**Three-tray restaurant serving robot**

**Who and why**
- Restaurants are short of runners. Staff load the robot and pick a table on its touch screen; it drives there, and guests or waiters take the dishes.

**Carrying**
- Three open trays, 10 kg each, 30 kg in all
- Tray floor at least 300 × 370 mm, rounded corners allowed, with 160 mm clear above
- All trays between 450 and 1,050 mm above the floor
- Trays come off without tools for washing

**Driving**
- 1.2 m/s; ramps of 5°; sills of 8 mm; tiles may be wet
- Turns on the spot within a 620 mm circle
- Sees people and furniture over at least 210° around its front
- Emergency stop cuts drive power without software; at rest within 0.6 m from full speed on the level
- 10 hours on a charge, mean draw 44 W

**Limits**
- Under 1,450 mm high and 60 kg empty
- Indoors, 15 to 35 °C
- Spilled drinks must not reach the electrics
- No cables in sight

**Must fit**
- Our 24 V charging dock: two sprung contacts on its centre line, 137 and 156 mm above the floor; infrared guide beams at 192 mm

**Service**
- Battery changed on site, with the robot standing

**Business**
- 2,400 a year, a middle-priced product
- We assemble, wire and test in-house. Suppliers cover machining, sheet metal, tube and welding, castings, forgings, extrusions, plastics, rubber, printing and circuit boards.

**Design reasoning**

**A tall load on a small base**

The robot weighs 48.5 kg, so 78.5 kg loaded. A 5° ramp asks 78.5 × 9.81 × sin 5° = 67 N, and rolling about 15 N more. That makes 82 N, or 3.4 N m on each of two 165 mm wheels. The greater problem is height: with full trays I estimate the centre of mass at about 510 mm. Everything heavy goes low and the wheels go wide.

I choose a round base of 500 mm with two driven wheels on its middle line, 372 mm apart, so it turns about its own centre. A steered wheel would need room to swing, and would have to turn through 90° before it could do that.

For the trays I weigh one rear column against two side pillars. A column carries three trays as cantilevers: 3 × 98 N at about 0.22 m is 65 N m at its root before anyone leans on it. Two pillars hold each tray at both ends and leave front and rear open. They lean 4.5° rearward, which sets each tray 16 mm behind the one below and opens the lower ones to view. The price is that the top sweeps outside the base.

**Keeping the drive wheels on the floor**

Two drive wheels and four castors are six feet, and a rigid frame would hang a drive wheel in the air at a sill. Sprung drive wheels are the usual answer, but a spring gives the same grip at any payload. Set for the empty robot, about 240 N on both wheels, it gives 72 N at a wet friction of 0.3, less than the 82 N the loaded ramp needs.

So each side gets a rocker: drive wheel at the rear, front castor at the front, pivot 58 mm ahead of the axle. With the castor trailing, its contact is 80 mm ahead of the pivot, so at rest the wheel takes 80/138 = 58 % of the pivot's load whatever the payload. I estimate 354 N on the drive wheels when full, or 106 N of wet grip. Four degrees of swing lets castor and wheel differ by 138 × sin 4° = 9.6 mm, enough to keep the drive wheels down while the castors cross the 8 mm sill.

The rocker is a milled aluminium block with a 6 mm steel arm. It turns on a 16 mm pin in a pier, which two dowels place on the bottom plate. The axle's seat is open below, so with the skirts off a wheel drops out after two screws, a tie and two plugs.

Small rollers at nose and tail hang 2 mm off the floor against tipping. A rigid one in front would take the load off the drive wheels at a sill, so that one sits on a spring-steel leaf 32 × 2.5 mm, free over 110 mm: 3EI/L³ = 19 N/mm, and about 510 MPa at 8 mm of lift.

**Wheels without gearboxes**

Between tyre and battery there are about 90 mm, and the rocker takes a third of that. An inline gearmotor is commonly longer, and it whines beside diners. I use direct-drive hub motors, rated 4 N m with a 10 N m peak, against 3.4 N m on the ramp. At 1.2 m/s they turn at 139 rpm. Peak thrust is 2 × 10/0.0825 = 242 N. For a standing start against the sill I estimate 204 N and a friction of 0.52.

The wheel runs on a 6002 and a 6004 bearing on a fixed C45 axle. A jolt of three times the static load is 530 N, 38 mm outside the block: 20 N m on about 430 mm³ left by groove and flat, or 47 MPa. The smaller bearing takes some 320 N, far below its static rating of 2,850 N. At 4,800 a year the hubs are die-cast, with their seats turned afterwards.

**Decks, uprights and skins**

A welded tube frame needs jigs and moves as it cools. Three laser-cut steel decks of 4 mm put every hole in place in one cut, and twelve identical 109 mm posts space both storeys.

Each pillar hides a 20 × 60 mm aluminium extrusion, tied at the top by a crossbeam of the same profile. I estimate that 80 N sideways at the head starts to tip the loaded robot, so the uprights hardly see more. With no help from the beam that is 36 N m each at the upper foot bolts, on 1,720 mm³: 21 MPa.

The tray carriers are folded 3 mm aluminium. Ten kilograms gives 98 × 380/8 = 4.7 N m at each end, about 40 MPa across the screw holes. The moulded trays lie on silicone pads, and two ball studs snap into rubber sockets, so they pull off for washing.

The shells are injection-moulded. Thermoforming has cheaper tools, but every tab, boss and rib would then be glued on, 2,400 times a year. Structural sheet parts stay laser-cut and folded, which needs no tools. Only the shell bracket, eight to a robot, earns a stamping die.

**Seeing, and stopping**

A lidar on top would look over the tables. I put it in a slot in the base, with its beam at 235 mm among feet and chair legs. The wall behind it is a V in plan, which leaves about 245° of view. One depth camera looks ahead and another looks up through the basin below the trays.

Each of the stop button's two contacts carries the coil current of one drive relay, so both drop with no software. The motors then brake into a resistor, and their drivers hold this at 1.5 m/s²: 1.2²/(2 × 1.5) = 0.48 m, or 0.55 m at the 1.3 m/s² that I expect on wet tile.

**Power, wires and spills**

A 24 V, 20 Ah pack would hold 480 Wh and leave only 4 W beside the mean 44 W over ten hours, too little for its age and for wheel brakes. So I choose a bought lithium-ion pack of 30 Ah. Its 42 cells of 5 Ah, 21.7 mm thick and 70 mm high, stand six by seven on 130 × 152 mm, in a case of 144 × 220 × 96 mm, and weigh about 2.9 of its 4.5 kg. It holds 720 Wh, which is 16.4 hours at 44 W; aged to 80 % it holds 576 Wh, or 13.1 hours. It lies between the wheels. Two nickel-plated brass strips at the rear meet the dock's contacts, and a steel stay behind them takes the push into two decks. Receivers over the strips guide the last approach.

Two harnesses pass the upper deck in grommets and climb behind the pillar shells. The left one carries supply and data for the head, the right one the stop circuit; each also serves its own lights and speaker. Sealant closes the seams round the basin, and wheel wells keep tyre spray off the boards.

**Building and servicing**

It is built upward: bottom plate with rockers and wheels, boards, lidar deck, upper deck, uprights, skins, tray carriers and bridge, then pillar shells and trays. For a battery change the rear skirt comes off, then the front skirt and the battery bar: six level screws. The pack slides out forward.

**Check against the brief**

The wider base and the wheel brakes named below are still missing from the model that follows; both, the quotes, the buyer's two answers, and the tests of the nose roller on a ramp and of the run at a wet sill, hold up its release.

- Payload 3 × 10 kg: the carriers and uprights hold it by calculation, at about 40 and 21 MPa where both alloys yield at about 160 MPa; the moulded trays are to be tested.
- Tray floor: met, 344 × 414 mm. Clear height: met, 184 mm under the sockets and about 162 mm between the rim and the carrier's side flanges.
- Tray heights: met, 514 to 930 mm. Tool-free removal: met, by a pull of 2 × 25 N.
- Speed: met by the motors' rating, 4 N m at 139 rpm, as rolling on the level asks 15 × 0.0825/2 = 0.6 N m. Ramp: met dry by calculation at 78.5 kg; at 90 kg, with all that is to be added, it takes (77 + 17) × 0.0825/2 = 3.9 of the rated 4 N m, so the motors' heat is to be tested; wet, it climbs only steadily. Holding still there with full trays: missed without the wheel brakes. Sill: to be tested dry, also at 90 kg, where a standing start takes about 204 × 90/78.5 = 234 of the peak 242 N and may need stronger motors; missed from a standing start on wet tile, where friction is 0.3 and not 0.52. So each sill must be marked on the robot's map, and its computer must let it wait neither astride one nor within 0.5 m before it, but cross with a run. At 0.5 m/s² it arrives at 0.7 m/s with 20 J, against 6 J to lift 78.5 kg by 8 mm; what the knocks take is to be tested wet with full trays. Someone who halts it at the sill itself can still strand it; that is open until the buyer says whether staff may push it across.
- Turning circle: met, about 560 mm, and 600 mm with the wider base.
- View: met, about 245°.
- Stop without software: met for cutting power. Distance 0.48 to 0.55 m: to be tested, as the drivers regulate the braking.
- Ten hours: met by calculation without the wheel brakes, with a new pack and with one aged to 80 %; the aged one has 57.6 − 44 = 13.6 W in hand, within which the brakes' coils must be chosen.
- Height: met, 1,290 mm. Mass: met at 48.5 kg, to be weighed; the wider decks take about 8 of the other 11.5 kg, and whether shells and brakes stay within the last 3.5 kg is to be checked.
- Temperature and spills: to be tested; the base is open below.
- Cables: met, as all run inside the shells. Dock heights: met, with strips at 137 and 156 mm and receivers at 192 mm. Battery change: met, by six screws with the robot on its wheels.
- Suppliers: met, as every part not bought complete is sheet metal, machined, cast, extruded, moulded, printed or a circuit board. Price: not costed; quotes for parts and tools are needed before release.

Some weak spots remain. About 48.5 × 9.81 × 0.135/1.29 = 50 N sideways at the head begins to tip the empty robot, and a guest who leans hard can topple it. So the base must grow to 600 mm, with wheels and castors 50 mm further out and the three wider decks as ballast: π × (0.293² − 0.243²) × 0.012 × 7,850 = 8 kg. That moves the tipping line from about 135 to 185 mm, and I expect 50 × 185/135 × 56.5/48.5 = 80 N, to be push-tested; a hard lean can still topple it, of which a sign printed on the fascia beside the screen warns, and narrow aisles suffer. The sign doesn't settle this: the buyer has yet to say what lean the robot must stand, and the base or ballast must follow. Braking at 1.5 m/s² is close to the 1.6 at which I expect the loaded robot's rear castors to lift. Going down a 5° ramp, g × sin 5° takes 0.86 m/s² off that limit, so a hard stop there leans on the nose roller, which has to be tested with full trays. There is no holding brake: stopped on a ramp with full trays it creeps, so it parks on the level. An emergency stop can strand it there, so each drive wheel needs a spring-applied brake, closing at standstill and freed by the release switch for pushing, of over 90 × 9.81 × sin 5° × 0.0825/2 = 3.2 N m; the aged pack leaves the two coils 13.6 W together. Only 10 mm is free for it between hub and rocker, so the rocker must move out less than the wheel, and the axle be worked out again for the longer reach. The top tray's corners sweep 30 mm outside the base, where the lidar does not look; the wider base will cover them.

design.py (build123d, millimetres) builds the pieces and their assembly, and ends with product, the parts list, where each made piece names the folder of its shop programs. Its other words: bodies: what moves as one, the first standing still; joins: how the copies of a body hold; joints: a tree, each at 0 in the pose drawn; holds_by: the pair that keeps a setting, or hand, or load; stops: copies that meet at the end of a range; rolls: how it runs on the floor; order: each copy with the way it comes from, and how far; show: about six seconds of the product at work; along: threaded on before the wire is fixed; flexes: a piece that bends as the hinge; in_place: wound, tied or threaded where it sits; carries: the load of its use; yearly: how many are made in a year; spec: the ratings, loads, sizes and flows of such a product; drives: what moves each axis; tools: tool points with their payload; harnesses: wires and cables with their ends, holds and runs, cut to length. Part 1 of 4:

FILE: design.py
"""Three-tray restaurant serving robot. It drives toward -Y; +X is its left side."""

import math
from functools import cache

from build123d import *


# ---- General
WALL = 3
SEAM = 0.6  # gap between two shells
DRAFT = 0.6
BOSS_D, PILOT_D = 6.4, 2.3  # for tapping screws 2.9
CLEAR = {3: 3.4, 4: 4.5, 5: 5.5, 6: 6.6, 8: 9}  # ISO 273 medium
PITCH = {3: 0.5, 4: 0.7, 5: 0.8, 6: 1, 8: 1.25}  # ISO 261 coarse
LEAD_IN = 0.5
SUNK_HEAD = {3: 6.7, 4: 9}  # ISO 10642
CLINCH = {3: (4.2, 6.3, 1.5), 4: (5.4, 7.9, 2), 6: (8.7, 11, 4)}  # self-clinching nuts: hole, body, height

# ---- Base shells
BASE_R = 250
SKIRT_Z, LEDGE_Z, CEILING_Z, BAND_Z, WAIST_Z = 31, 210, 255, 305, 467
SLOT_WALL = [(18, -135), (232, -26), (252, -11)]  # plan of the wall behind the lidar, left half
SLOT_SCREW_X, SLOT_SCREW_Y, SLOT_SCREW_Z = (157, 224), -16, 231
SCALLOP = [(-252, 175), (-246.5, 181), (-239.5, 214)]  # y, z
DOCK_EYE_D, DOCK_EYE_PITCH, DOCK_EYE_Z = 10, 27, 192
PINHOLE_D, PINHOLE_Z = 3.5, 156
OVAL_L, OVAL_H, OVAL_Z = 55, 28, 277
CAP_ANGLES = (-76, -38, 38, 76)
TAB_R, TAB_W, TAB_SEAT = 231, 18, 6  # screw tabs inside the shells
SKIRT_TAB_ANGLES, BAND_TAB_ANGLES, WAIST_LEG_ANGLES = (22, 58), (10, 57), (21,)
STUD_D, STUD_L, STUD_THREAD = 5.5, 4, 5.5  # DIN 923 M4: the tabs slide under its head
SHOULDER_L, SHOULDER_HOLE = 3.1, 5.8  # DIN 923 M4 x 3: it is tight on its shoulder, and leaves the plastic unstressed
FRONT_SCREW_AT, REAR_SCREW_AT, SKIRT_INSERT_D, SKIRT_INSERT_L = (232, -23), (150, 180), 5, 8  # both skirts are screwed from behind
RIB_X, RIB_T, RIB_Z, RIB_PLAY = (71, 125, 172), 1.6, 62, 0.3  # ribs by which the skirts bear on both decks
LIDAR_GAP = 4.5
EYE_WINDOW, EYE_FRAME_Y = (72, 18), 243.5
BAND_SCREW = (224, -58)  # in the ceiling of the lidar slot
LAP_L, LAP_T, LAP_PLAY, LAP_SPANS = 5, 1.2, 0.2, ((36, 202), (262, 298))  # tongues of the rear skirt behind its upright seams
WAIST_WALL, WAIST_ARM_Z = 4.4, 328  # the ring fills from one gate
PANEL_W, PANEL_H, PANEL_T, PANEL_Z, PANEL_Y = 124, 84, 2.5, 128, 237  # service panel at the rear
PANEL_CORNER, PANEL_GAP = 8, 1.5  # the gap takes an edge seal
SWITCH_AT, RELEASE_AT, SOCKET_AT, PANEL_SCREW_PITCH = (-44, -21), (44, -21), (0, -18), (32, 28)  # on the panel
STRIP_L, STRIP_W, STRIP_EDGE, STRIP_PITCH, STRIP_THREAD, STRIP_LEVELS = 80, 10, 1.5, 68, 6.6, (9, 28)  # charging strips
STRIP_SLEEVE_D = 6  # it keeps the panel out of the contact

# ---- Pillars
LEAN = 4.5
PILLAR_R, PILLAR_TOP, PILLAR_CORNER, PILLAR_EDGE = 248.5, 1255, 30, 5
PILLAR_TAPER = 0.6
PILLAR_HALF, PILLAR_FLARE, FLARE_Z = 114.5, 16, 720
AERIAL_SLOT_L, AERIAL_SLOT_H, AERIAL_SLOT_Y, AERIAL_SLOT_Z = 66, 3, 45, 1245
LINER_X, RIM_X, RIM_FLARE, LINER_TOP, BEVEL = 190, 216, 5, 1085, 34
LINER_HALF = PILLAR_HALF - 1.5
LINER_JOINT = 1  # sealant between liner and basin
LINER_SCREW_Y, LINER_SCREW_Z, LINER_SCREW_X = 87, (492, 696, 1025), 213
LIGHT_L, LIGHT_H, LIGHT_RISE, LIGHT_Y = 99, 21, 34, 3
LIGHT_BOARD_X, LIGHT_SCREW_Y = 201, 59
SPEAKER_Z, GRILLE_D, GRILLE_PITCH = 997, 2.4, 5
SPEAKER_X, SPEAKER_PITCH, SPEAKER_FLANGE = 199, 33, 1

# ---- Basin: crown (x, z), rim (x, z), bevel, fullness
BASIN = [
    ((0, 366), (0, 335), 44, 0.4),
    ((35, 366), (36, 335), 44, 0.4),
    ((68, 366), (71, 335), 44, 0.4),
    ((98, 367), (106, 336), 44, 0.4),
    ((125, 371), (138, 341), 44, 0.45),
    ((148, 380), (165, 353), 42, 0.5),
    ((166, 393), (183, 374), 39, 0.5),
    ((179, 410), (195, 399), 37, 0.4),
    ((186.5, 429), (203, 424), 35, 0.25),
    ((189.5, 448), (208, 446), 34, 0.1),
    ((LINER_X, WAIST_Z), (RIM_X - RIM_FLARE, WAIST_Z), BEVEL, 0),
]
HATCH_L, HATCH_W, HATCH_Y = 76, 30, -221
HATCH_T, HATCH_LEDGE = 1.5, 3
BASIN_SCREW_X, BASIN_SCREW_Z, BASIN_SLEEVE_D, BASIN_HOLE = LINER_X - 1, 456, 8, 8.4

# ---- Trays
TRAY_Z = (514, 716, 918)
TRAY_W, TRAY_L, TRAY_BOW, TRAY_CORNER = 378, 448, 32, 72
TRAY_RIM = 12
PEG_Y, PEG_D, PEG_L, INSERT_D, INSERT_L = 110, 8, 4, 4, 4  # with heat-set inserts M3
BALL_D, BALL_NECK, BALL_DROP, CATCH_THROAT, CATCH_HOLE = 6, 3.5, 5.5, 4.8, 14  # ball studs and their rubber sockets
TRAY_PAD_D, TRAY_PAD_T, TRAY_PAD_PITCH = 20, 1, (230, 250)

# ---- Bridge: rim (x, z), front and rear half widths, crown of the underside (x, z), fullness, top z, droop of the brow, front and rear corner
BRIDGE = [
    ((0, 1146), 149.5, 134, (0, 1129), 0.7, 1285, 8, 5, 28),
    ((30, 1146), 149.5, 134, (30, 1129), 0.7, 1285, 8, 5, 28),
    ((59, 1146), 149.5, 134, (59, 1129), 0.7, 1285, 8, 5, 28),
    ((88, 1148), 149.2, 133, (88, 1129), 0.7, 1285, 8, 5, 28),
    ((117, 1160), 147, 130, (116, 1129), 0.7, 1286, 8, 5, 28),
    ((145, 1180), 136, 124, (141, 1128), 0.75, 1282, 7, 7, 27),
    ((171, 1201), 122.5, 118, (161, 1125), 0.85, 1271, 4, 12, 24),
    ((195, 1216), 115, 114.5, (174, 1120), 0.9, 1258, 1, 17, 19),
    ((214.4, 1220), 113.5, 113.5, (183, 1112), 0.9, 1253, 0, 18, 18),
]
BRIDGE_END = [((214.8, 1186), (186.5, 1106), 0.75), ((215.2, 1152), (188.5, 1099), 0.5), ((215.6, 1118), (189.6, 1092), 0.2), ((RIM_X, LINER_TOP), (LINER_X, LINER_TOP), 0)]  # rim, crown, fullness
SCREEN_TILT, SCREEN_Z, SCREEN_W, SCREEN_H = 12.8, 1209, 177, 108
DISPLAY_W, DISPLAY_H, DISPLAY_T, GLASS_DEPTH, GASKET_T = 188, 115, 7, 0.6, 1.5
BEZEL_SCREWS, BEZEL_RIB_PITCH, BEZEL_RIB_T = [(103, -26), (103, 30)], 9, 1.4  # behind the fascia
FASCIA_T, FASCIA_TAPE = 1.5, 0.4
FASCIA = [(88, -64), (105, -57), (115, -40), (122, 8), (117, 50), (111, 58), (101, 61)]  # left edge, about the middle of the screen
MIC_X, MIC_Y, MIC_D = 111, -139, 3
VENT_Y, VENT_D = 120, 4  # two holes in the rear of the housing
MIC_RISE, MIC_SLEEVE_D, MIC_SLEEVE_H, MIC_BOSS_D = 11, 5.4, 3, 8.4  # seat of a microphone
STOP_Y, STOP_WELL_D, STOP_SEAT_Z = 55, 52, 1263  # well of the stop button
GUTTER_W = 8  # it drains the well to the rear
SKY_Y, SKY_D, SKY_HOLE, SKY_SEAT_Z = -34, 30, 22, 1281  # window of the ceiling camera
COVER_SCREW_X, COVER_SCREW_Y = 203, 50
HOUSING_SCREW_X, GATE_LAND = 125, (11, 2, 1.7)

# ---- Frame
PLATE_R = 243
BOTTOM_Z, BOTTOM_T = 70, 4
DECK_Z, UPPER_Z, DECK_T = 183, 296, 4
BOTTOM_TOP, DECK_TOP, UPPER_TOP = BOTTOM_Z + BOTTOM_T, DECK_Z + DECK_T, UPPER_Z + DECK_T
PROFILE_W, PROFILE_T, PROFILE_FLANK, PROFILE_WEB = 60, 20, 18, 10
PROFILE_HOLE_Y, DRIVER_HOLE = (PROFILE_W - PROFILE_FLANK) / 2, 5.5
UPRIGHT_X, UPRIGHT_TOP, BEAM_Z, CAP_PLATE_T, END_THREAD = 218, 1230, 1158, 2, 12
POST_D, POST_L, POST_THREAD = 16, DECK_Z - BOTTOM_TOP, 15
LOWER_POSTS, UPPER_POSTS = [(170, -140), (135, 52), (175, 135), (120, 196)], [(190, -9), (132, 160)]
BRACKET_T, BRACKET_W, BRACKET_HOLE, BRACKET_FOOT = 2, 16, SLOT_SCREW_Z - DECK_TOP, 15
FOOT_T, FOOT_Y, FOOT_L, FOOT_W, FOOT_H = 4, -9, 140, 68, 100
FOOT_SCREWS, FOOT_BOLTS = [(-28, 58), (-56, 58)], [(PROFILE_HOLE_Y, 28), (PROFILE_HOLE_Y, 86)]  # x, y in its sole; y, z in its back
CARRIER_T, CARRIER_L, CARRIER_NOSE, CARRIER_ARM, CARRIER_SCREW_DROP = 3, 300, 270, 90, 18
TRAY_POST_L, TRAY_POST_SPIGOT, LINER_WASHER_T = UPRIGHT_X - LINER_X, 12, 2
STAY_T, STAY_W, STAY_FLANGE, STAY_SCREW = 3, 48, 27, (16, 19)
DECK_GROMMETS, UPPER_GROMMETS, GROMMET_HOLE = [(0, 190)], [(203, 88), (-203, 88), (-75, -150)], 28
STANDOFF_L, TIE_MOUNT_H, TIE_LEVELS = 10, 4.5, (-70, 20, 121, 222, 323, 424, 507, 590, 665)

# ---- Wheels; along a wheel's axis, 0 is its middle and + is outboard
WHEEL_D, TYRE_W, WHEEL_X = 165, 44, 186
RIM_D, FLANGE_D, HUB_BORE, HUB_PCD, HUB_SCREWS = 125, 141, 117, 133, 6
HUB_FACE, FLANGE_T, HUB_WEB, COVER_T, HUB_DRAFT = -20, 5, 18, 3, 2
OUTER_BEARING, OUTER_BEARING_AT = (15, 20.4, 32, 9), 8  # 6002: bore, inner ring, outside, width
INNER_BEARING, INNER_BEARING_AT = (20, 27, 42, 12), -25  # 6004
OUTER_SEAT, INNER_SEAT = OUTER_BEARING[2] - 0.02, INNER_BEARING[2] - 0.02  # N7
STATOR_D, STATOR_BORE, STACK, SLOTS, POLES, AIR_GAP, RING_L = 104, 24, 20, 27, 30, 0.6, 24
STATOR_SEAT, TOOTH_W, COVER_BOSS_D, SPIGOT_D, END_PLAY = (-8, 4), 4.4, 50, HUB_BORE - 0.04, 0.2
AXLE_END, AXLE_COLLAR, AXLE_FLAT, AXLE_FLAT_L, SLIP = -68, 26.5, 7.5, 30, 0.02  # SLIP: play of a g6 seat
GROOVE_W, GROOVE_FLOOR, GROOVE_END, LEAD_DROP, LEAD_D = 6, 1, 0, 4.5, 4.8
HALL_SLOTS, HALL, COIL_END = (17, 20, 23), (1.5, 4, 3), 4  # three slots are 240 electrical degrees
CODE_RING_BORE, READ_HEAD = INNER_BEARING[2] + 1, (3, 3, 0.5)

# ---- Suspension
# On each side a rocker carries the drive wheel and the front castor; the frame stands on their pivots and on the rear castors.
# The drive wheels so bear nearly half of the weight at any payload, and hold the tower up sideways.
PIVOT_Y, PIVOT_Z, ROCK = -58, 130, 4
BLOCK_X, BLOCK_W, BLOCK_ENDS, BLOCK_H, LUG_W, LUG_H, LUG_ROOT = 133, 30, (-123, 25), 28, 36, 42, 5
ARM_T, ARM_W, ARM_PAD, ARM_Y, ARM_PITCH = 6, 33, 46, -107, (15, 18)
BLOCK_Z = BOTTOM_Z + ARM_T
CLAMP_L, CLAMP_T, CLAMP_PITCH, BLOCK_THREAD = 50, 10, 35, 16
PIN_D, PIN_HEAD, PIN_SEAT, PIN_THREAD, PIN_FLOAT = 16, 2.5, 16, 15, 0.3  # the float, on each side, takes up the tolerances of bar and flanges
BUSH_D, BUSH_L, BUSH_FLANGE, BUSH_COLLAR = 18, 12, 24, 1  # flanged plain bush to ISO 3547
PIER_T, PIER_W, DOWEL_D, DOWEL_L, DOWEL_SEAT, DOWEL_PITCH, DOWEL_HOLE = 20, 50, 6, 16, 14, 34, 6.04
PIER_X = BLOCK_X - BLOCK_W / 2 - BUSH_COLLAR - PIN_FLOAT - PIER_T / 2
PIN_L = PIN_SEAT + BLOCK_W + 2 * (BUSH_COLLAR + PIN_FLOAT)
BUFFER_D, BUFFER_H, BUFFER_STUD, BUFFER_PITCH = 20, 15, 10, 96
WELL_X, WELL_R, WELL_T, WELL_DRAFT, WELL_SCREW_Y, WELL_SLOT = (153, 216), 94, 2, 1, 102, 36

# ---- Castors and rollers
CASTOR_X, CASTOR_Y, CASTOR_D, CASTOR_W, CASTOR_TREAD, CASTOR_TRAIL = 98, 157, 50, 48, 16, 19
CASTOR_PLATE, CASTOR_PITCH = 42, 32
ROLLER_Y, ROLLER_Z, ROLLER_D, ROLLER_W = -215, 22, 40, 20
CHEEK_T, CHEEK_W, CHEEK_X, CHEEK_SCREW = 4, 28, 11, (22, 7)
LEAF_T, LEAF_W, LEAF_Y, LEAF_PITCH, LEAF_SEAT_L, LEAF_SEAT_H, LEAF_BEND = 2.5, 32, -90, 16, 30, 12, 4  # spring of the nose roller
LEAF_Z = BOTTOM_Z - LEAF_SEAT_H - LEAF_T
LEAF_SINK = 9.4  # countersink to ISO 15065: the battery slides over these heads

# ---- Electrics. A board: its size, and the pitches of its holes
BATTERY, BATTERY_PLAY, PAD_T, BATTERY_PLUG = (144, 220, 96), 1, 4, (40, 32)
STRAP_T, STRAP_W, STRAP_Y, STRAP_SCREW = 1.5, 50, 35, (87, 15)
STOP_L, STOP_SCREW = 100, (35, 11)
BAR_T, BAR_W, BAR_Z, BAR_HOLE, BAR_REACH, BAR_THREAD = 6, 30, 139, 7, 70, 12
BAR_Y = PIVOT_Y - PIER_W / 2 - BAR_REACH
BATTERY_Y = BAR_Y + PAD_T + BATTERY[1] / 2
RESISTOR, RESISTOR_AT, RESISTOR_PITCH, RESISTOR_FOOT = (30, 76, 13), (-106, 112), 90, 2
POWER_BOARD, POWER_AT = ((144, 104), (134, 94)), (0, 144)
DRIVER_BOARD, DRIVER_AT = ((76, 96), (66, 86)), (112, 123)
CONTROL_BOARD, CONTROL_AT = ((120, 76), (110, 66)), (0, 135)
DOCK_BOARD, DOCK_Y, DOCK_EYE_RISE, DOCK_SCREW_X = (104, 54), 230, 20, 40
LIGHT_BOARD = (128, 26)
BOARD_T, UNIT_THREAD = 1.6, 6
STOP_TRAVEL, STOP_NUT_AT, STOP_DEPTH, STOP_TABS, SWITCH_DEPTH, SWITCH_TAB_PITCH, SWITCH_POLE_PITCH = 4, 2, 34, (8.8, 13.4), 25, 7, 11
LIDAR_Y, LIDAR_D, LIDAR_BASE, LIDAR_H, LIDAR_PITCH = -177, 72, 23, 62, 40
COMPUTER, COMPUTER_Y, COMPUTER_PITCH = (130, 90, 42), 5, (144, 60)
CAMERA, CAMERA_PITCH, CAMERA_Y = (52, 20, 20), 30, -216
UP_CAMERA_Y, UP_CAMERA_TILT, UP_CAMERA_RISE = -205, 35, 26
INTERFACE_BOARD, INTERFACE_Y = ((100, 70), (90, 60)), -76
SHELF_T, SHELF_W, SHELF_ENDS, SHELF_SCREW_X, SHELF_THREAD = 2, 170, (-113, 34), 72, 8
DISPLAY_SCREWS, SKY_POST, SKY_PITCH = [(70, -6), (70, 34)], 80, 28
BOARD_STANDOFF, SKY_STANDOFF = (3, 5.5, STANDOFF_L, 4, 6), (3, 5.5, SKY_POST, 4, 6)  # thread, flats, length, stud, depth
SHELL_STANDOFF, BUFFER_STANDOFF, BAR_STANDOFF = (4, 7, 40, 8, 8), (6, 13, 60, 6, 12), (6, 10, BAR_REACH, 10, 12)

# ---- Plugs: their places on the boards, and their nets from pin 1 on
POWER_PLUGS = {"battery": (14, -43), "switch": (36, 14), "drive": (65, 10), "trunk": (4, 18), "socket": (-8, 45), "strips": (-24, 44), "brake": (-38, 21), "release": (-53, 21)}
DRIVER_PLUGS = {"drive": (0, 41), "phases": (0, -33), "halls": (0, -43)}
CONTROL_PLUGS = {"trunk": (0, 30), "computer": (-16, -30), "dock": (32, -30), "rear dock": (32, 30), "left": (53, 0), "right": (-53, 0)}
DOCK_PLUG, LIGHT_PLUG_X, USB_PITCH = (41, DOCK_EYE_RISE), 42, 20
USB_A, USB_C = (12.5, 5.1, 9), (8.4, 2.6, 6.2)  # receptacles to IEC 62680: width, height, depth
PINS = {
    "battery": "GND BAT",
    "switch": "LOGIC LIVE",
    "brake": "GND DRAG DRAG BRAKE",
    "release": "STOP ARMED",
    "socket": "SOCKET GND PLUGGED",
    "strips": "STRIP - GND",
    "drive": "DRIVE GND CANH CANL LOGIC",
    "phases": "U V W",
    "halls": "+3V3 GND HALL_U HALL_V HALL_W ENC_A ENC_B",
    "trunk": "+12V +12V GND GND +5V GND STOP HALT ARMED PLUGGED LEVEL DOCKED ENABLE BYPASS CANH CANL",
    "computer": "+12V GND PC_TX PC_RX",
    "dock": "+3V3 GND EYE1 EYE2 EYE3 BEACON",
    "left": "+12V GND HEAD_TX HEAD_RX +12V LIGHT1 +12V LIGHT2 +12V LIGHT3",
    "right": "GND STOP HALT FEED +12V LIGHT1 +12V LIGHT2 +12V LIGHT3",  # no short between neighbours bridges a stop contact
    "light": "+12V LIGHT",
}

UP = (Align.CENTER, Align.CENTER, Align.MIN)
DOWN = (Align.CENTER, Align.CENTER, Align.MAX)
SIDES = (1, -1)  # left, right
FLIP = Rot(180, 0, 0)


# ======== Helpers
def tan(degrees):
    return math.tan(math.radians(degrees))


def axis_y(z):
    """The middle of the pillars at height z."""
    return max(z - WAIST_Z, 0) * tan(LEAN)


def tower(z):
    """A frame on the pillars' middle line at height z, which leans with them."""
    return Location((0, axis_y(z), z), (-LEAN, 0, 0))


def facing(at, way):
    """A frame at a point, with its z along a way and its x level."""
    way = Vector(way).normalized()
    return Plane(at, x_dir=(1, 0, 0) if abs(way.X) < 1e-6 else (-way.Y, way.X, 0), z_dir=way).location


def around(radius, angle):
    """x and y at an angle from straight ahead, toward the left."""
    return radius * math.sin(math.radians(angle)), -radius * math.cos(math.radians(angle))


def both(points):
    """Points of the left side, and their mirror images."""
    return [(side * x, *rest) for side in SIDES for x, *rest in points]


def across(points):
    """A line of points on the left side, continued from its mirror image."""
    return [(-x, y) for x, y in reversed(points) if x] + list(points)


def tab_points(angles, end=1):
    """Screw places round the front (1) or rear (-1) half of the base."""
    return [(x, end * y) for x, y in both([around(TAB_R, angle) for angle in angles])]


def pin(place, d, length, draft=DRAFT):
    """A drafted pin or boss along z of a place; it has the diameter d there and widens from it."""
    return place * Solid.make_cone(d / 2, d / 2 + length * tan(draft), length)


def prism(plane, points, start, end):
    """A polygon on a plane, extruded between two offsets."""
    with BuildPart() as body:
        with BuildSketch(plane.offset(start)):
            Polygon(*points, align=None)
        extrude(amount=end - start, dir=plane.z_dir)
    return body.part


def inside(points, inset, stretch=1):
    """An open polygon moved to its left by inset; its ends keep their second coordinate."""
    ways = [(Vector(b) - Vector(a)).normalized() for a, b in zip(points, points[1:])]
    normals = [Vector(-way.Y, way.X) for way in ways]
    moves = [Vector(1 / normals[0].X, 0), *((a + b) / (1 + a.dot(b)) for a, b in zip(normals, normals[1:])), Vector(1 / normals[-1].X, 0)]
    return [(u + inset * move.X, v + inset * move.Y * stretch) for (u, v), move in zip(points, moves)]


def section(crown, rim, polygon, outer, inner, stretch=1):
    """A section of a sculpted shell, on the plane through Y, its crown (x, z) and its rim (x, z).

    polygon: control points (y, depth from the crown). The section lies between the insets outer and inner;
    without inner it is all the room behind outer, to a little past the rim.
    """
    way = (Vector(rim) - Vector(crown)).normalized()

    def point(y, depth):
        x, z, _ = Vector(crown) + way * depth
        return Vector(x, y + axis_y(z), z)

    def curve(inset):
        spans = len(polygon) - 3
        return Edge.make_bspline([point(*p) for p in inside(polygon, inset, stretch)], [0, 0, 0, *range(spans + 1), spans, spans, spans], 3)

    face = curve(outer)
    if inner is None:
        (front, depth), *_, (rear, _) = inside(polygon, outer, stretch)
        corners = [face @ 1, point(rear, depth + 2), point(front, depth + 2), face @ 0]
        return Wire([face, *(Edge.make_line(a, b) for a, b in zip(corners, corners[1:]))])
    back = curve(inner)
    return Wire([face, Edge.make_line(face @ 1, back @ 1), back, Edge.make_line(back @ 0, face @ 0)])


def bay_loft(rows, outer, inner):
    """A stretch of the black lining round the tray bay. Rows: crown, rim, front and rear half width, bevel, fullness."""
    wires = []
    for k, (crown, rim, front, rear, bevel, full) in enumerate(rows):
        way = Vector(rim) - Vector(crown)
        along = (Vector(rows[min(k + 1, len(rows) - 1)][0]) - Vector(rows[max(k - 1, 0)][0])).normalized()

        def half(width):
            flat = [(share * (width - bevel), 0) for share in (0.38, 0.71, 0.86, 1)]
            slope = [(0.53 - 0.43 * full, 0.35 - 0.13 * full), (0.26 - 0.21 * full, 0.67 - 0.12 * full), (0, 1)]
            return flat + [(width - bevel * back, way.length * deep) for back, deep in slope]

        polygon = [(-y, depth) for y, depth in reversed(half(front))] + [(0, 0)] + half(rear)
        square = 1 if k in (0, len(rows) - 1) else way.normalized().cross(along).length
        wires.append(section(crown, rim, polygon, outer, inner, 1 / square))
    return Solid.make_loft(wires)


def mirrored_rows(rows):
    """Rows of the left half, continued from those of the right half."""
    return [((-crown[0], crown[1]), (-rim[0], rim[1]), *rest) for crown, rim, *rest in reversed(rows[1:])] + rows


# ======== Base shells
def half_drum(radius, low, high, end=1, past=-SEAM / 2):
    """The front (1) or rear (-1) half of a cylinder."""
    with BuildPart() as drum:
        with BuildSketch(Plane.XY.offset(low)):
            Circle(radius)
            with Locations((0, end * (past + BASE_R))):
                Rectangle(3 * BASE_R, 2 * BASE_R, mode=Mode.SUBTRACT)
        extrude(amount=high - low)
    return drum.part


def slot_plane(z, slope):
    """Floor (1) or ceiling (-1) of the lidar slot, which opens to the front by the draft."""
    return Plane((0, -BASE_R, z), x_dir=(1, 0, 0), z_dir=(0, -slope * tan(DRAFT), 1))


def behind_slot(inset):
    """All that lies behind the face of the slot wall, from an inset on."""
    line = [(x, y + inset * 1.12) for x, y in across(SLOT_WALL)]
    return prism(Plane.XY, [*line, (line[-1][0], 20), (line[0][0], 20)], LEDGE_Z - 10, CEILING_Z + 10)


def screw_tab(x, y, z):
    """A level tab on the inside of a shell, slotted so that the shell slides off its stud."""
    way = math.copysign(1, y)
    with BuildPart() as tab:
        root = Plane(facing((x, y + way * TAB_SEAT, z + WALL / 2), (0, way, 0)))
        for amount, taper in ((-2 * TAB_SEAT, DRAFT), (60, -DRAFT)):
            with BuildSketch(root):
                Rectangle(TAB_W, WALL)
            extrude(amount=amount, taper=taper)
        with BuildSketch(Plane.XY.offset(z)):
            with Locations((x, y - way * 10)):
                SlotCenterToCenter(20, STUD_D + 0.7, rotation=90)
        extrude(amount=WALL, mode=Mode.SUBTRACT)
        Cylinder(BASE_R - WALL + 0.5, BAND_Z - SEAM, align=UP, mode=Mode.INTERSECT)
    return tab.part


def scallop_line(inset):
    return [(y + inset * 1.05, z - inset * 0.4) for y, z in SCALLOP]


def skirt_body(inset):
    """The front skirt as a solid, less an inset; with an inset it runs past the open sides."""
    scallop = scallop_line(inset)
    with BuildPart() as body:
        add(half_drum(BASE_R - inset, SKIRT_Z - inset, CEILING_Z, past=inset - SEAM / 2))
        split(bisect_by=slot_plane(LEDGE_Z - inset, 1), keep=Keep.BOTTOM)
        add(prism(Plane.YZ, [*scallop, (-BASE_R - 5, scallop[-1][1]), (-BASE_R - 5, scallop[0][1])], -100, 100), mode=Mode.SUBTRACT)
    return body.part


def lidar_notch(gap):
    radius = LIDAR_D / 2 + gap
    with BuildPart() as notch:
        with BuildSketch(Plane.XY.offset(LEDGE_Z)), Locations((0, LIDAR_Y)):
            Circle(radius)
            Polygon((-radius, 0), (radius, 0), (radius + 2, 100), (-radius - 2, 100), align=None)
        extrude(amount=8, both=True)
    return notch.part


DOCK_BOARDS = [facing((0, -end * DOCK_Y, DOCK_EYE_Z), (0, -end, 0)) * Pos(0, -DOCK_EYE_RISE, 0) for end in SIDES]  # the rear one is upside down


def dock_screws(board):
    return [board * Pos(side * DOCK_SCREW_X, 0, BOARD_T) for side in SIDES]


def dock_bosses(board):
    """A docking board is screwed to its skirt, and comes off with it."""
    wall = Solid.make_cylinder(BASE_R - WALL + 0.5, BAND_Z)
    return [(pin(place, BOSS_D, 20) & wall) - pin(place, PILOT_D, 11, -DRAFT) for place in dock_screws(board)]


def dock_eyes(board):
    """Three holes for the receivers and a pinhole for the emitter."""
    with BuildPart() as eyes:
        with BuildSketch(board * Pos(0, DOCK_EYE_RISE, 0)):
            with GridLocations(DOCK_EYE_PITCH, 0, 3, 1):
                Circle(DOCK_EYE_D / 2)
            with Locations((0, PINHOLE_Z - DOCK_EYE_Z)):
                Circle(PINHOLE_D / 2)
        extrude(amount=BASE_R - DOCK_Y + 1)
    return eyes.part


def eye_seats():
    """Where the windows lie behind the docking eyes of the front and the rear skirt, with z inward."""
    low, high = (Vector(0, y, z) for y, z in scallop_line(WALL)[1:])
    up = high - low
    return [facing(low + up * ((DOCK_EYE_Z - low.Z) / up.Z), (0, up.Z, -up.Y)), facing((0, EYE_FRAME_Y, DOCK_EYE_Z), (0, -1, 0))]


def make_eye_window():
    with BuildPart() as window:
        with BuildSketch():
            RectangleRounded(*EYE_WINDOW, 5)
        extrude(amount=FASCIA_T)
    return window.part


def make_beacon_lens():
    """It shuts the pinhole; its flange lies on z = 0."""
    return turned([(0, -1), (PINHOLE_D + 1.5, -1), (PINHOLE_D + 1.5, 0), (PINHOLE_D - 0.1, 0), (PINHOLE_D - 0.1, WALL), (0, WALL)])


def bumper_ribs(end):
    """They stiffen the front (1) or rear (-1) skirt, and lead a knock into the edges of the bottom plate and the lidar deck."""
    high = LEDGE_Z - WALL + 0.5
    with BuildPart() as ribs:
        for x in RIB_X:
            edge = math.sqrt(PLATE_R**2 - (x - RIB_T / 2) ** 2) + RIB_PLAY
            with BuildSketch(Plane.XZ.offset(end * edge)), Locations(both([(x, (RIB_Z + high) / 2)])):
                Rectangle(RIB_T, high - RIB_Z)
            extrude(amount=end * 12, taper=-DRAFT)
        Cylinder(BASE_R - WALL + 0.5, BAND_Z, align=UP, mode=Mode.INTERSECT)
    return ribs.part


SKIRT_SCREW_Z = DECK_Z - BRACKET_HOLE
FRONT_SCREWS, REAR_SCREWS = ([facing((x, y, SKIRT_SCREW_Z), (0, 1, 0)) for x, y in both([place])] for place in (FRONT_SCREW_AT, REAR_SCREW_AT))
SKIRT_BOSSES = [place * FLIP * Pos(0, 0, BRACKET_T + SHELL_STANDOFF[2]) for place in FRONT_SCREWS]


def skirt_bosses():
    """Each holds an insert, and a standoff that reaches back to a bracket."""
    bosses = [pin(place, SKIRT_INSERT_D + 3.6, 40) & Solid.make_cylinder(BASE_R - WALL + 0.5, BAND_Z) for place in SKIRT_BOSSES]
    return [boss - pin(place, SKIRT_INSERT_D, 40, -DRAFT) for boss, place in zip(bosses, SKIRT_BOSSES)]


def make_front_skirt():
    with BuildPart() as skirt:
        add(skirt_body(0))
        add(skirt_body(WALL), mode=Mode.SUBTRACT)
        add(behind_slot(WALL + 2) & half_drum(BASE_R - WALL - 1, SKIRT_Z, BAND_Z, past=5), mode=Mode.SUBTRACT)
        add(lidar_notch(LIDAR_GAP), mode=Mode.SUBTRACT)
        add(dock_eyes(DOCK_BOARDS[0]), mode=Mode.SUBTRACT)
        add(dock_bosses(DOCK_BOARDS[0]))
        add([bumper_ribs(1), *skirt_bosses()])
        add([screw_tab(x, y, BOTTOM_Z - STUD_L) for x, y in tab_points(SKIRT_TAB_ANGLES)])
    return skirt.part


def panel_opening(gap):
    """The outline of the service panel and a gap, through the rear of the base."""
    with BuildPart() as opening:
        with BuildSketch(Plane.XZ), Locations((0, PANEL_Z)):
            RectangleRounded(PANEL_W + 2 * gap, PANEL_H + 2 * gap, PANEL_CORNER + gap)
        extrude(amount=-BASE_R - 5)
    return opening.part


def make_panel_seal():
    """A U of rubber on the edge of the skirt's window; it presses on the rim of the service panel."""
    with BuildPart() as seal:
        add(ring(2 * (BASE_R - WALL - 0.8), 2 * (BASE_R + 0.8), SKIRT_Z, BAND_Z))
        add(panel_opening(PANEL_GAP + 2.5), mode=Mode.INTERSECT)
        add(panel_opening(-0.4), mode=Mode.SUBTRACT)
        add(ring(2 * (BASE_R - WALL), 2 * BASE_R, SKIRT_Z, BAND_Z) - panel_opening(PANEL_GAP), mode=Mode.SUBTRACT)
    return seal.part


def seam_laps():
    """They close the seams from behind, and keep front skirt and band flush with the rear skirt."""
    x = BASE_R - WALL - LAP_PLAY - LAP_T / 2
    with BuildPart() as laps:
        for low, high in LAP_SPANS:
            for start, middle in ((LAP_L, x), (-SEAM / 2, x + 1)):
                with BuildSketch(Plane.XZ.offset(start)), Locations(both([(middle, (low + high) / 2)])):
                    Rectangle(LAP_T, high - low - 2 * start * tan(DRAFT))
                extrude(amount=-start - 40, taper=-DRAFT)
        Cylinder(BASE_R - WALL + 0.5, BAND_Z, align=UP, mode=Mode.INTERSECT)
    return laps.part


def make_rear_skirt():
    with BuildPart() as skirt:
        add(half_drum(BASE_R, SKIRT_Z, BAND_Z - SEAM, -1))
        Cylinder(BASE_R - WALL, BAND_Z, align=UP, mode=Mode.SUBTRACT)
        add(panel_opening(PANEL_GAP), mode=Mode.SUBTRACT)
        with BuildPart():  # wells of its two screws, and the seat of the eye window
            for wall, taper, mode in ((0, -DRAFT, Mode.ADD), (1.8, DRAFT, Mode.SUBTRACT)):
                with BuildSketch(eye_seats()[1]):
                    RectangleRounded(*(size - 2 * wall for size in EYE_WINDOW), 5 - wall)
                extrude(amount=EYE_FRAME_Y - BASE_R, taper=taper, mode=mode)
            add([pin(place, 13.5, 40) for place in REAR_SCREWS])
            Cylinder(BASE_R - WALL + 0.5, BAND_Z, align=UP, mode=Mode.INTERSECT)
        add([pin(place, 9.5, 40) for place in raised(REAR_SCREWS, WALL)], mode=Mode.SUBTRACT)
        with Locations(REAR_SCREWS):
            Hole(SHOULDER_HOLE / 2 + 0.3, 2 * WALL)
        add(dock_eyes(DOCK_BOARDS[1]), mode=Mode.SUBTRACT)  # over the charging strips
        add(dock_bosses(DOCK_BOARDS[1]))
        add([seam_laps(), bumper_ribs(-1)])
        add([screw_tab(x, y, BOTTOM_Z - STUD_L) for x, y in tab_points(SKIRT_TAB_ANGLES, -1)])
        add([screw_tab(x, y, UPPER_TOP) for x, y in tab_points(BAND_TAB_ANGLES, -1)])
    return skirt.part


SLOT_SCREWS = [facing((x, SLOT_SCREW_Y, SLOT_SCREW_Z), (0, -1, 0)) for x, in both([(x,) for x in SLOT_SCREW_X])]


def slot_wall_body(inset):
    return behind_slot(inset) & half_drum(BASE_R - inset, LEDGE_Z - 5, CEILING_Z + 5, past=inset - SEAM / 2)


def make_slot_wall():
    with BuildPart() as wall:
        add(slot_wall_body(0))
        add(slot_wall_body(WALL) - [pin(place, 12.5, 60) for place in SLOT_SCREWS], mode=Mode.SUBTRACT)
        split(bisect_by=slot_plane(LEDGE_Z + SEAM / 2, 1), keep=Keep.TOP)
        split(bisect_by=slot_plane(CEILING_Z - SEAM / 2, -1), keep=Keep.BOTTOM)
        add([pin(place * Pos(0, 0, WALL), 8.4, 60) for place in SLOT_SCREWS], mode=Mode.SUBTRACT)
        with Locations(SLOT_SCREWS):
            Cylinder(CLEAR[4] / 2, 3 * WALL, mode=Mode.SUBTRACT)
    return wall.part


def oval_place(angle):
    return Rot(0, 0, angle) * facing((0, -BASE_R, OVAL_Z), (0, -1, 0))


def band_body(inset):
    return half_drum(BASE_R - inset, LEDGE_Z, BAND_Z - SEAM + inset, past=inset - SEAM / 2).split(slot_plane(CEILING_Z + inset, -1), Keep.TOP)


def band_slots(width=CLEAR[4]):
    """For the two screws that hold the band; they open rearward."""
    with BuildPart() as slots:
        with BuildSketch(Plane.XY.offset(CEILING_Z)), Locations(both([BAND_SCREW])):
            Circle(width / 2)
            Polygon(*across([(width / 2, 0), (width / 2 + 50 * tan(DRAFT), 50)]), align=None)
        extrude(amount=2 * WALL, both=True)
    return slots.part


def make_sensor_band():
    with BuildPart() as band:
        add(band_body(0))
        add(band_body(WALL), mode=Mode.SUBTRACT)
        add(behind_slot(WALL + 2) & half_drum(BASE_R - WALL - 1, SKIRT_Z, BAND_Z, past=5), mode=Mode.SUBTRACT)
        with BuildSketch(*[oval_place(angle) for angle in (0, *CAP_ANGLES)]):
            SlotOverall(OVAL_L, OVAL_H)
        extrude(amount=8, both=True, mode=Mode.SUBTRACT)
        add(band_slots(), mode=Mode.SUBTRACT)
        add([screw_tab(x, y, UPPER_TOP) for x, y in tab_points(BAND_TAB_ANGLES)])
    return band.part


def oval_plug():
    """What closes an oval of the band: a hollow plug, flush outside, with a flange that lies on the inside."""
    axis = Location((0, 0, -BASE_R), (90, 0, 0))
    with BuildPart() as flange:
        with BuildSketch():
            SlotOverall(OVAL_L + 7, OVAL_H + 7)
        extrude(amount=-10)
        with Locations(axis):
            Cylinder(BASE_R - WALL, 60, mode=Mode.INTERSECT)
    with BuildPart() as plug:
        with BuildSketch(Plane.XY.offset(-8)):
            SlotOverall(OVAL_L - 1, OVAL_H - 1)
        extrude(amount=10, taper=2)
        add(flange.part)
        with Locations(axis):
            Cylinder(BASE_R, 60, mode=Mode.INTERSECT)
            Cylinder(BASE_R - WALL - 1.5, 60, mode=Mode.SUBTRACT)
        with BuildSketch(Plane.XY.offset(-8)):
            SlotOverall(OVAL_L - 5, OVAL_H - 5)
        extrude(amount=5.3, taper=2, mode=Mode.SUBTRACT)
    return plug.part


def make_oval_cap():
    return oval_plug()


def make_camera_window():
    with BuildPart() as window:
        add(oval_plug())
        with BuildSketch(Plane.XY.offset(-1.3)):  # a flat before each lens
            with GridLocations(OVAL_L - OVAL_H - 1, 0, 2, 1):
                Circle(10)
        extrude(amount=2, taper=-20, mode=Mode.SUBTRACT)
    return window.part


def waist_radius(z):
    return BASE_R + (PILLAR_R - BASE_R) * (z - BAND_Z) / (WAIST_Z - BAND_Z)


def waist_body(inset):
    low, high = BAND_Z - inset, WAIST_Z + inset
    return Pos(0, 0, low) * Solid.make_cone(waist_radius(low) - inset, waist_radius(high) - inset, high - low)


def bay_opening(gap):
    """The U through the waist, in which the basin lies."""
    rim = across([row[1] for row in BASIN])
    line = inside(rim, -gap)
    with BuildPart() as opening:
        with BuildSketch(Plane.XZ):
            with BuildLine():
                Spline(*line)
                Polyline(line[-1], (line[-1][0] + 20, WAIST_Z + 150), (line[0][0] - 20, WAIST_Z + 150), line[0])
            make_face()
        extrude(amount=2 * BASE_R, both=True)
    return opening.part


WAIST_LEGS = [Rot(0, 0, turn + side * angle) * Pos(0, -TAB_R, UPPER_TOP) for turn in (0, 180) for side in SIDES for angle in WAIST_LEG_ANGLES]


def make_waist():
    height = WAIST_ARM_Z + WALL - UPPER_TOP
    with BuildPart() as waist:
        add(waist_body(0))
        add(waist_body(WAIST_WALL), mode=Mode.SUBTRACT)
        add(bay_opening(SEAM), mode=Mode.SUBTRACT)
        with BuildSketch(*[leg * Pos(0, 0, height - WALL) for leg in WAIST_LEGS]):  # legs to the upper deck
            Circle(8)
            Rectangle(16, BASE_R - TAB_R - 2.6, align=(Align.CENTER, Align.MAX))
        extrude(amount=WALL)
        add([pin(leg, 13, height - 1) for leg in WAIST_LEGS])
        add([pin(leg * Pos(0, 0, WALL), 8.6, height) for leg in WAIST_LEGS], mode=Mode.SUBTRACT)
        with Locations(WAIST_LEGS):
            Cylinder(CLEAR[4] / 2, 3 * WALL, mode=Mode.SUBTRACT)
    return waist.part


def make_waist_gasket():
    """Foam tape under the waist shuts its seam to the band and the rear skirt."""
    return ring(2 * (BASE_R - 4), 2 * (BASE_R - 1), BAND_Z - SEAM, BAND_Z)


# ======== Basin
@cache
def basin_body(outer, inner):
    rows = []
    for crown, rim, bevel, full in BASIN:
        half = math.sqrt((waist_radius(rim[1]) - 1.2) ** 2 - rim[0] ** 2)
        rows.append((crown, rim, half, half, bevel, full))
    return bay_loft(mirrored_rows(rows), outer, inner)


def hatch_prism(grow):
    """The outline of the basin's window, with draft."""
    with BuildPart() as hatch:
        with BuildSketch(Plane.XY.offset(BASIN[0][0][1])):
            with Locations((0, HATCH_Y)):
                RectangleRounded(HATCH_L + 2 * grow, HATCH_W + 2 * grow, 7 + grow)
        extrude(amount=-29, taper=DRAFT)
    return hatch.part


BASIN_SCREWS = [facing((side * BASIN_SCREW_X, 0, BASIN_SCREW_Z), (-side, 0, 0)) for side in SIDES]


def basin_moulding():
    """The window lies in a rebate, on a ledge all round."""
    return basin_body(0, WALL) - hatch_prism(-HATCH_LEDGE) - (hatch_prism(0) - basin_body(HATCH_T, None))


def make_basin():
    with BuildPart() as basin:
        add(basin_moulding())
        with Locations(BASIN_SCREWS):
            Hole(BASIN_HOLE / 2, 2 * WALL)
    return basin.part


def make_basin_window():
    """The upward depth camera looks through it."""
    with BuildPart() as window:
        add(basin_body(0, HATCH_T))
        add(hatch_prism(-0.2), mode=Mode.INTERSECT)
    return window.part


def make_basin_seal():
    """A bead of sealant fills the seam to the waist, so that spills run off outside."""
    with BuildPart() as seal:
        add(waist_body(1.4) - waist_body(WAIST_WALL))
        add(bay_opening(SEAM) - bay_opening(0), mode=Mode.INTERSECT)
        add(half_drum(BASE_R, BAND_Z, WAIST_Z), mode=Mode.INTERSECT)
    return seal.part


# ======== Pillars
def flare(z):
    """The pillars widen toward the waist: 1 there, 0 above FLARE_Z."""
    return max((FLARE_Z - z) / (FLARE_Z - WAIST_Z), 0) ** 3.3


FLARE_LEVELS = [WAIST_Z - 11 + 33 * k for k in range(9)]


def pillar_outline(x, inset):
    """The pillar seen from the side."""
    half, top, corner = PILLAR_HALF - inset, PILLAR_TOP - inset, PILLAR_CORNER - inset
    with BuildSketch(Plane.YZ.offset(x)) as outline:
        with BuildLine():
            rear, front = ([(axis_y(z) + way * (half + PILLAR_FLARE * flare(z)), z) for z in FLARE_LEVELS] for way in SIDES)
            for edge in (rear, front):
                Spline(*edge, tangents=[Vector(edge[1]) - Vector(edge[0]), (tan(LEAN), 1)])
            FilletPolyline(rear[-1], (axis_y(top) + half, top), (axis_y(top) - half, top), front[-1], radius=corner)
            Line(front[0], rear[0])
        make_face()
    return outline.sketch


def pillar_drum(inset):
    height, radius = PILLAR_TOP - WAIST_Z + 50, PILLAR_R - inset
    wires = []
    for k in range(-1, 13):
        arc = Edge.make_three_point_arc(*[(*around(radius - PILLAR_TAPER * k / 12, angle), height * k / 12) for angle in (45, 90, 135)])
        wires.append(Wire([arc, Edge.make_line(arc @ 1, arc @ 0)]))
    return tower(WAIST_Z) * Solid.make_loft(wires)


def pillar_body(inset):
    with BuildPart() as body:
        loft([pillar_outline(200, inset - 0.7), pillar_outline(260, inset + 1.4)], ruled=True)
        add(pillar_drum(inset), mode=Mode.INTERSECT)
        if not inset:
            outside = body.faces().sort_by(Axis.X)[-1]
            fillet(outside.edges().sort_by(Axis.Z)[1:], PILLAR_EDGE)
    return body.part


def inboard(gap, low):
    """All that lies inboard of the liner's rim plus a gap, or under a height."""
    line = [(RIM_X + gap - RIM_FLARE * flare(z), z) for z in (low, *FLARE_LEVELS[1:])]
    end_x, end_z = BRIDGE[-1][0]
    with BuildPart() as room:
        with BuildSketch(Plane.XZ):
            with BuildLine():
                Spline(*line, tangents=[Vector(line[1]) - Vector(line[0]), (0, 1)])
                Polyline(line[-1], (RIM_X + gap, LINER_TOP), (end_x + gap, end_z), (end_x + gap, 1500), (0, 1500), (0, 0), (400, 0), (400, low), line[0])
            make_face()
        extrude(amount=400, both=True)
    return room.part


def on_liner(x, y, z, side=1):
    """A frame on a pillar, y from its middle line, with its z pointing outward."""
    return facing((side * x, axis_y(z) + y, z), (side, 0, 0))


def shell_screws(side=1):
    return [on_liner(LINER_SCREW_X, way * LINER_SCREW_Y, z, side) for z in LINER_SCREW_Z for way in SIDES]


def light_places(x, side=1):
    """x runs rearward on both pillars."""
    return [on_liner(x, LIGHT_Y, z + LIGHT_RISE, side) * Rot(0, 0, 90 - 90 * side) for z in TRAY_Z]


def light_screws(side=1):
    return [place * Pos(way * LIGHT_SCREW_Y, 0, 0) for place in light_places(LIGHT_BOARD_X, side) for way in SIDES]


def speaker_place(side=1):
    return on_liner(SPEAKER_X, 0, SPEAKER_Z, side) * Rot(0, 0, -side * LEAN)


def speaker_screws(side=1):
    return [speaker_place(side) * Pos(u * SPEAKER_PITCH / 2, v * SPEAKER_PITCH / 2, 0) for u in SIDES for v in SIDES]


def carrier_screws(x, side=1):
    return [on_liner(x, way * PROFILE_HOLE_Y, z - CARRIER_SCREW_DROP, side) for z in TRAY_Z for way in SIDES]


@cache
def make_left_pillar_shell():
    with BuildPart() as shell:
        add(pillar_body(0))
        add(pillar_body(WALL), mode=Mode.SUBTRACT)
        add(inboard(SEAM / 2, WAIST_Z + SEAM), mode=Mode.SUBTRACT)
        add([pin(place, BOSS_D, 25) & pillar_drum(WALL - 0.5) for place in shell_screws()])
        add([pin(place, PILOT_D, 15, -DRAFT) for place in shell_screws()], mode=Mode.SUBTRACT)
        with BuildSketch(on_liner(RIM_X, AERIAL_SLOT_Y, AERIAL_SLOT_Z)):
            SlotOverall(AERIAL_SLOT_L, AERIAL_SLOT_H, rotation=-LEAN)
        extrude(amount=PILLAR_R - RIM_X + 1, mode=Mode.SUBTRACT)
    return shell.part


def make_right_pillar_shell():
    return mirror(make_left_pillar_shell(), Plane.YZ)


def liner_row(z):
    half = LINER_HALF + PILLAR_FLARE * flare(z)
    return (LINER_X, z), (RIM_X - RIM_FLARE * flare(z), z), half, half, BEVEL, 0


def liner_body(outer, inner, past=0):
    low, high = WAIST_Z + LINER_JOINT - past, LINER_TOP - SEAM / 2 + past
    return bay_loft([liner_row(low + (high - low) * (k / 7) ** 1.4) for k in range(8)], outer, inner)


def make_liner_seal():
    """A bead of sealant leads what runs down the liner on into the basin."""
    with BuildPart() as seal:
        foot = bay_loft([liner_row(WAIST_Z), liner_row(FLARE_Z)], 0.2, WALL).faces().sort_by(Axis.Z)[0]
        extrude(foot, amount=LINER_JOINT, dir=(0, 0, 1))
    return seal.part

@cache
def make_left_liner():
    wells = [place * FLIP for place in shell_screws()]
    with BuildPart() as liner:
        add(liner_body(0, WALL))
        add(Compound([pin(place, 10.6, 24) for place in wells]) & liner_body(WALL - 1, None))
        add([pin(place * Pos(0, 0, WALL), 6.6, 24) for place in wells], mode=Mode.SUBTRACT)
        with Locations(wells):
            Cylinder(CLEAR[3] / 2, 3 * WALL, mode=Mode.SUBTRACT)
        for places, x in ((light_screws(), LIGHT_BOARD_X), (speaker_screws(), SPEAKER_X)):
            add([pin(place * FLIP, BOSS_D, x - LINER_X - 2.5) for place in places])
            add([pin(place * FLIP, PILOT_D, x - LINER_X - 2, -DRAFT) for place in places], mode=Mode.SUBTRACT)
        with BuildSketch(*light_places(LINER_X - 1)):
            SlotOverall(LIGHT_L, LIGHT_H)
        with BuildSketch(*carrier_screws(LINER_X - 1)[:2]):  # the lowest posts locate the liner; the others let it grow
            Circle(TRAY_POST_SPIGOT / 2 + 0.1)
        with BuildSketch(*carrier_screws(LINER_X - 1)[2:]):
            Circle(TRAY_POST_SPIGOT / 2 + 0.5)
        with BuildSketch(on_liner(LINER_X - 1, 0, SPEAKER_Z)):
            with Locations([spot for spot in HexLocations(GRILLE_PITCH / 2, 9, 9).local_locations if spot.position.length < 16]):
                Circle(GRILLE_D / 2)
        extrude(amount=WALL + 2, mode=Mode.SUBTRACT)
    return liner.part


def make_right_liner():
    return mirror(make_left_liner(), Plane.YZ)


def make_light_diffuser():
    """An opal cup; z runs from the liner's face to the light board, which holds it in."""
    depth = LIGHT_BOARD_X - LINER_X
    with BuildPart() as diffuser:
        for grow, start, end, mode in ((-0.6, 0, WALL, Mode.ADD), (3, WALL, depth, Mode.ADD), (-4, 1.8, depth, Mode.SUBTRACT), (-0.4, WALL + 1.8, depth, Mode.SUBTRACT)):
            with BuildSketch(Plane.XY.offset(start)):
                SlotOverall(LIGHT_L + grow, LIGHT_H + grow)
            extrude(amount=end - start, taper=-1.5, mode=mode)
    return diffuser.part


# ======== Trays
TRAYS = [Pos(0, axis_y(z - CARRIER_SCREW_DROP), z) for z in TRAY_Z]
TRAY_PEGS = [Pos(0, way * PEG_Y, -PEG_L) for way in SIDES]
CARRIERS = [tray * Pos(0, 0, -TRAY_PAD_T) for tray in TRAYS]


def tray_outline(inset, z):
    half, end = TRAY_W / 2, TRAY_L / 2
    with BuildSketch(Plane.XY.offset(z)) as outline:
        with BuildLine():
            for way in SIDES:
                ThreePointArc((way * half, way * (end - TRAY_BOW)), (0, way * end), (-way * half, way * (end - TRAY_BOW)))
                Line((-way * half, way * (end - TRAY_BOW)), (-way * half, -way * (end - TRAY_BOW)))
        make_face()
        fillet(outline.vertices(), TRAY_CORNER)
        if inset:
            offset(amount=-inset)
    return outline.sketch


def make_tray():
    """A floor with a round bead at its edge and a raised lip inside the bead."""
    with BuildPart() as tray:
        loft([tray_outline(inset, z) for inset, z in ((1.5, 0), (0, 2), (0.3, 4.5), (2.5, 7), (6.5, 7.5), (7.5, TRAY_RIM - 1), (8.5, TRAY_RIM))], ruled=True)
        loft([tray_outline(inset, z) for inset, z in ((17, WALL), (13, WALL + 2), (11, TRAY_RIM - 1), (10, TRAY_RIM))], ruled=True, mode=Mode.SUBTRACT)
        with BuildPart(mode=Mode.SUBTRACT):  # the rim is cored from below
            loft([tray_outline(3.2, 0), tray_outline(4, 5)], ruled=True)
            loft([tray_outline(14, 0), tray_outline(10.3, 5)], ruled=True, mode=Mode.SUBTRACT)
        add([pin(place, PEG_D, PEG_L) for place in TRAY_PEGS])
        add([pin(place, INSERT_D, INSERT_L + 1, -DRAFT) for place in TRAY_PEGS], mode=Mode.SUBTRACT)
    return tray.part


def make_ball_stud():
    """It stays in the tray's peg, on which it bears at z = 0."""
    with BuildPart() as stud:
        with BuildSketch():
            RegularPolygon(BALL_D / 2, 6, major_radius=False)
        extrude(amount=1.5)
        Cylinder(3 / 2, INSERT_L, align=DOWN)
        Cylinder(BALL_NECK / 2, BALL_DROP, align=UP)
        with Locations((0, 0, BALL_DROP)):
            Sphere(BALL_D / 2)
    return stud.part


def make_tray_catch():
    """A closed rubber socket, buttoned into the carrier, whose top is z = 0. Its throat draws the ball down, and the tray onto its pads."""
    ball, mouth = TRAY_PAD_T - PEG_L - BALL_DROP, PEG_D + 0.2
    outside = [(TRAY_PAD_D, TRAY_PAD_T), (TRAY_PAD_D, 0), (CATCH_HOLE, 0), (CATCH_HOLE, -CARRIER_T), (CATCH_HOLE + 2.5, -CARRIER_T), (CATCH_HOLE - 1, ball), (CATCH_HOLE - 3, ball - 5), (0, ball - 5)]
    bore = [(0, ball - 3.5), (BALL_D, ball - 3.5), (BALL_D, ball), (CATCH_THROAT, ball + 1.5), (CATCH_THROAT, ball + 2.2), (mouth, ball + 3.9), (mouth, 0), (mouth + 2, TRAY_PAD_T)]
    return turned(outside + bore)


def make_tray_pad():
    return ring(0, TRAY_PAD_D, 0, TRAY_PAD_T)


# ======== Bridge
BROW_SLOPE = tan(SCREEN_TILT) - tan(LEAN)
SCREEN = Location((0, axis_y(SCREEN_Z) - BRIDGE[0][1] + BROW_SLOPE * (SCREEN_Z - BRIDGE[0][0][1]), SCREEN_Z), (90 - SCREEN_TILT, 0, 0))
DISPLAY = SCREEN * Pos(0, 0, -GLASS_DEPTH)
BEZEL_HOLES = [SCREEN * Pos(x, y, 0) for x, y in both(BEZEL_SCREWS)]
STOP_SEAT = tower(STOP_SEAT_Z + STOP_Y * tan(LEAN)) * Pos(0, STOP_Y, 0)
SKY_SEAT = tower(SKY_SEAT_Z + SKY_Y * tan(LEAN)) * Pos(0, SKY_Y, 0)
HOUSING_SCREWS = [tower(BEAM_Z) * Pos(u * HOUSING_SCREW_X, v * PROFILE_HOLE_Y, -PROFILE_T / 2) for u in SIDES for v in SIDES]
COVER_SCREWS = [tower(UPRIGHT_TOP) * Pos(u * COVER_SCREW_X, v * COVER_SCREW_Y, CAP_PLATE_T) for u in SIDES for v in SIDES]
MIC_SEATS = [tower(BRIDGE[0][3][1]) * Pos(side * MIC_X, MIC_Y, MIC_RISE) for side in SIDES]
VENTS = [tower(BRIDGE[0][3][1]) * Pos(side * MIC_X, VENT_Y, 10) for side in SIDES]


def bridge_gate(way):
    """The middle of the gate's land, on the rear rim of the cover (1) or the housing (-1)."""
    (_, rim), _, rear, *_ = BRIDGE[0]
    return Pos(0, rear - 0.8, 0) * tower(rim + SEAM * (way > 0) + 0.7 * way)


@cache
def housing_body(outer, inner):
    arch = [(crown, rim, front, rear, BEVEL, full) for rim, front, rear, crown, full, *_ in BRIDGE]
    cheek = bay_loft([arch[-1], *((crown, rim, LINER_HALF, LINER_HALF, BEVEL, full) for rim, crown, full in BRIDGE_END)], outer, inner)
    return bay_loft(mirrored_rows(arch), outer, inner).fuse(cheek, cheek.mirror(Plane.YZ), glue=True, tol=1e-4)


def make_bridge_housing():
    with BuildPart() as housing:
        add(housing_body(0, WALL))
        floor = Plane.XY.offset(BRIDGE[0][3][1] + WALL - 1)
        add([pin(place * FLIP, BOSS_D, 25).split(floor, Keep.TOP) for place in HOUSING_SCREWS])
        add([pin(place * FLIP, PILOT_D, place.position.Z - BRIDGE[0][3][1] - 2.5, -DRAFT) for place in HOUSING_SCREWS], mode=Mode.SUBTRACT)
        with Locations(bridge_gate(-1)):
            Box(*GATE_LAND)
        rims = [seat * Pos(0, 0, MIC_SLEEVE_H) * FLIP for seat in MIC_SEATS]
        add(Compound([pin(place, MIC_BOSS_D, 20) for place in rims]) & housing_body(WALL - 1, None))
        for places, diameter in ((MIC_SEATS, MIC_SLEEVE_D), (raised(MIC_SEATS, -15), MIC_D), (VENTS, VENT_D)):
            add([pin(place, diameter, 20) for place in places], mode=Mode.SUBTRACT)
    return housing.part


@cache
def cover_body(outer, inner):
    wires = []
    rows = [((x, top), (x, z + SEAM), front, rear, *brow) for (x, z), front, rear, _, _, top, *brow in BRIDGE]
    for crown, rim, front, rear, droop, front_corner, rear_corner in mirrored_rows(rows):
        height = crown[1] - rim[1]

        def half(width, droop, corner):
            wall = [(width - BROW_SLOPE * rise, height - rise) for rise in (share * (height - droop - corner) for share in (1, 0.85, 0.45, 0))]
            edge = width - BROW_SLOPE * (height - droop) - corner
            return [(0.4 * edge, 0), (0.8 * edge, 0.6 * droop), (edge, droop), *wall]

        polygon = [(-y, depth) for y, depth in reversed(half(front, droop, front_corner))] + [(0, 0)] + half(rear, 0, rear_corner)
        wires.append(section(crown, rim, polygon, outer, inner))
    return Solid.make_loft(wires)


def display_notch(gap):
    top = Plane(SCREEN * Pos(0, DISPLAY_H / 2 + gap, 0) * Rot(SCREEN_TILT - LEAN, 0, 0))
    return prism(top, across([(DISPLAY_W / 2 + gap, 0), (DISPLAY_W / 2 + gap + 150 * tan(DRAFT), -150)]), -20, 22)


def bezel_ribs():
    """The screen bracket is drawn against their edges, which so set the depth of the glass."""
    (x, low), back, half = BEZEL_SCREWS[0], -GLASS_DEPTH - DISPLAY_T, BEZEL_RIB_T / 2
    rib = across([(half, back), (half - back * tan(5), 0)])
    middles = [side * x + way * BEZEL_RIB_PITCH / 2 for side in SIDES for way in SIDES]
    return [SCREEN * Pos(middle, 0, 0) * prism(Plane.XZ, rib, -DISPLAY_H, 10 - low) for middle in middles]


def stop_gutter(wall):
    half = GUTTER_W / 2 + wall
    return STOP_SEAT * prism(Plane.XZ, across([(half, -wall), (half + 30 * tan(3), 30)]), -BRIDGE[0][2], 4 - STOP_WELL_D / 2 - wall)
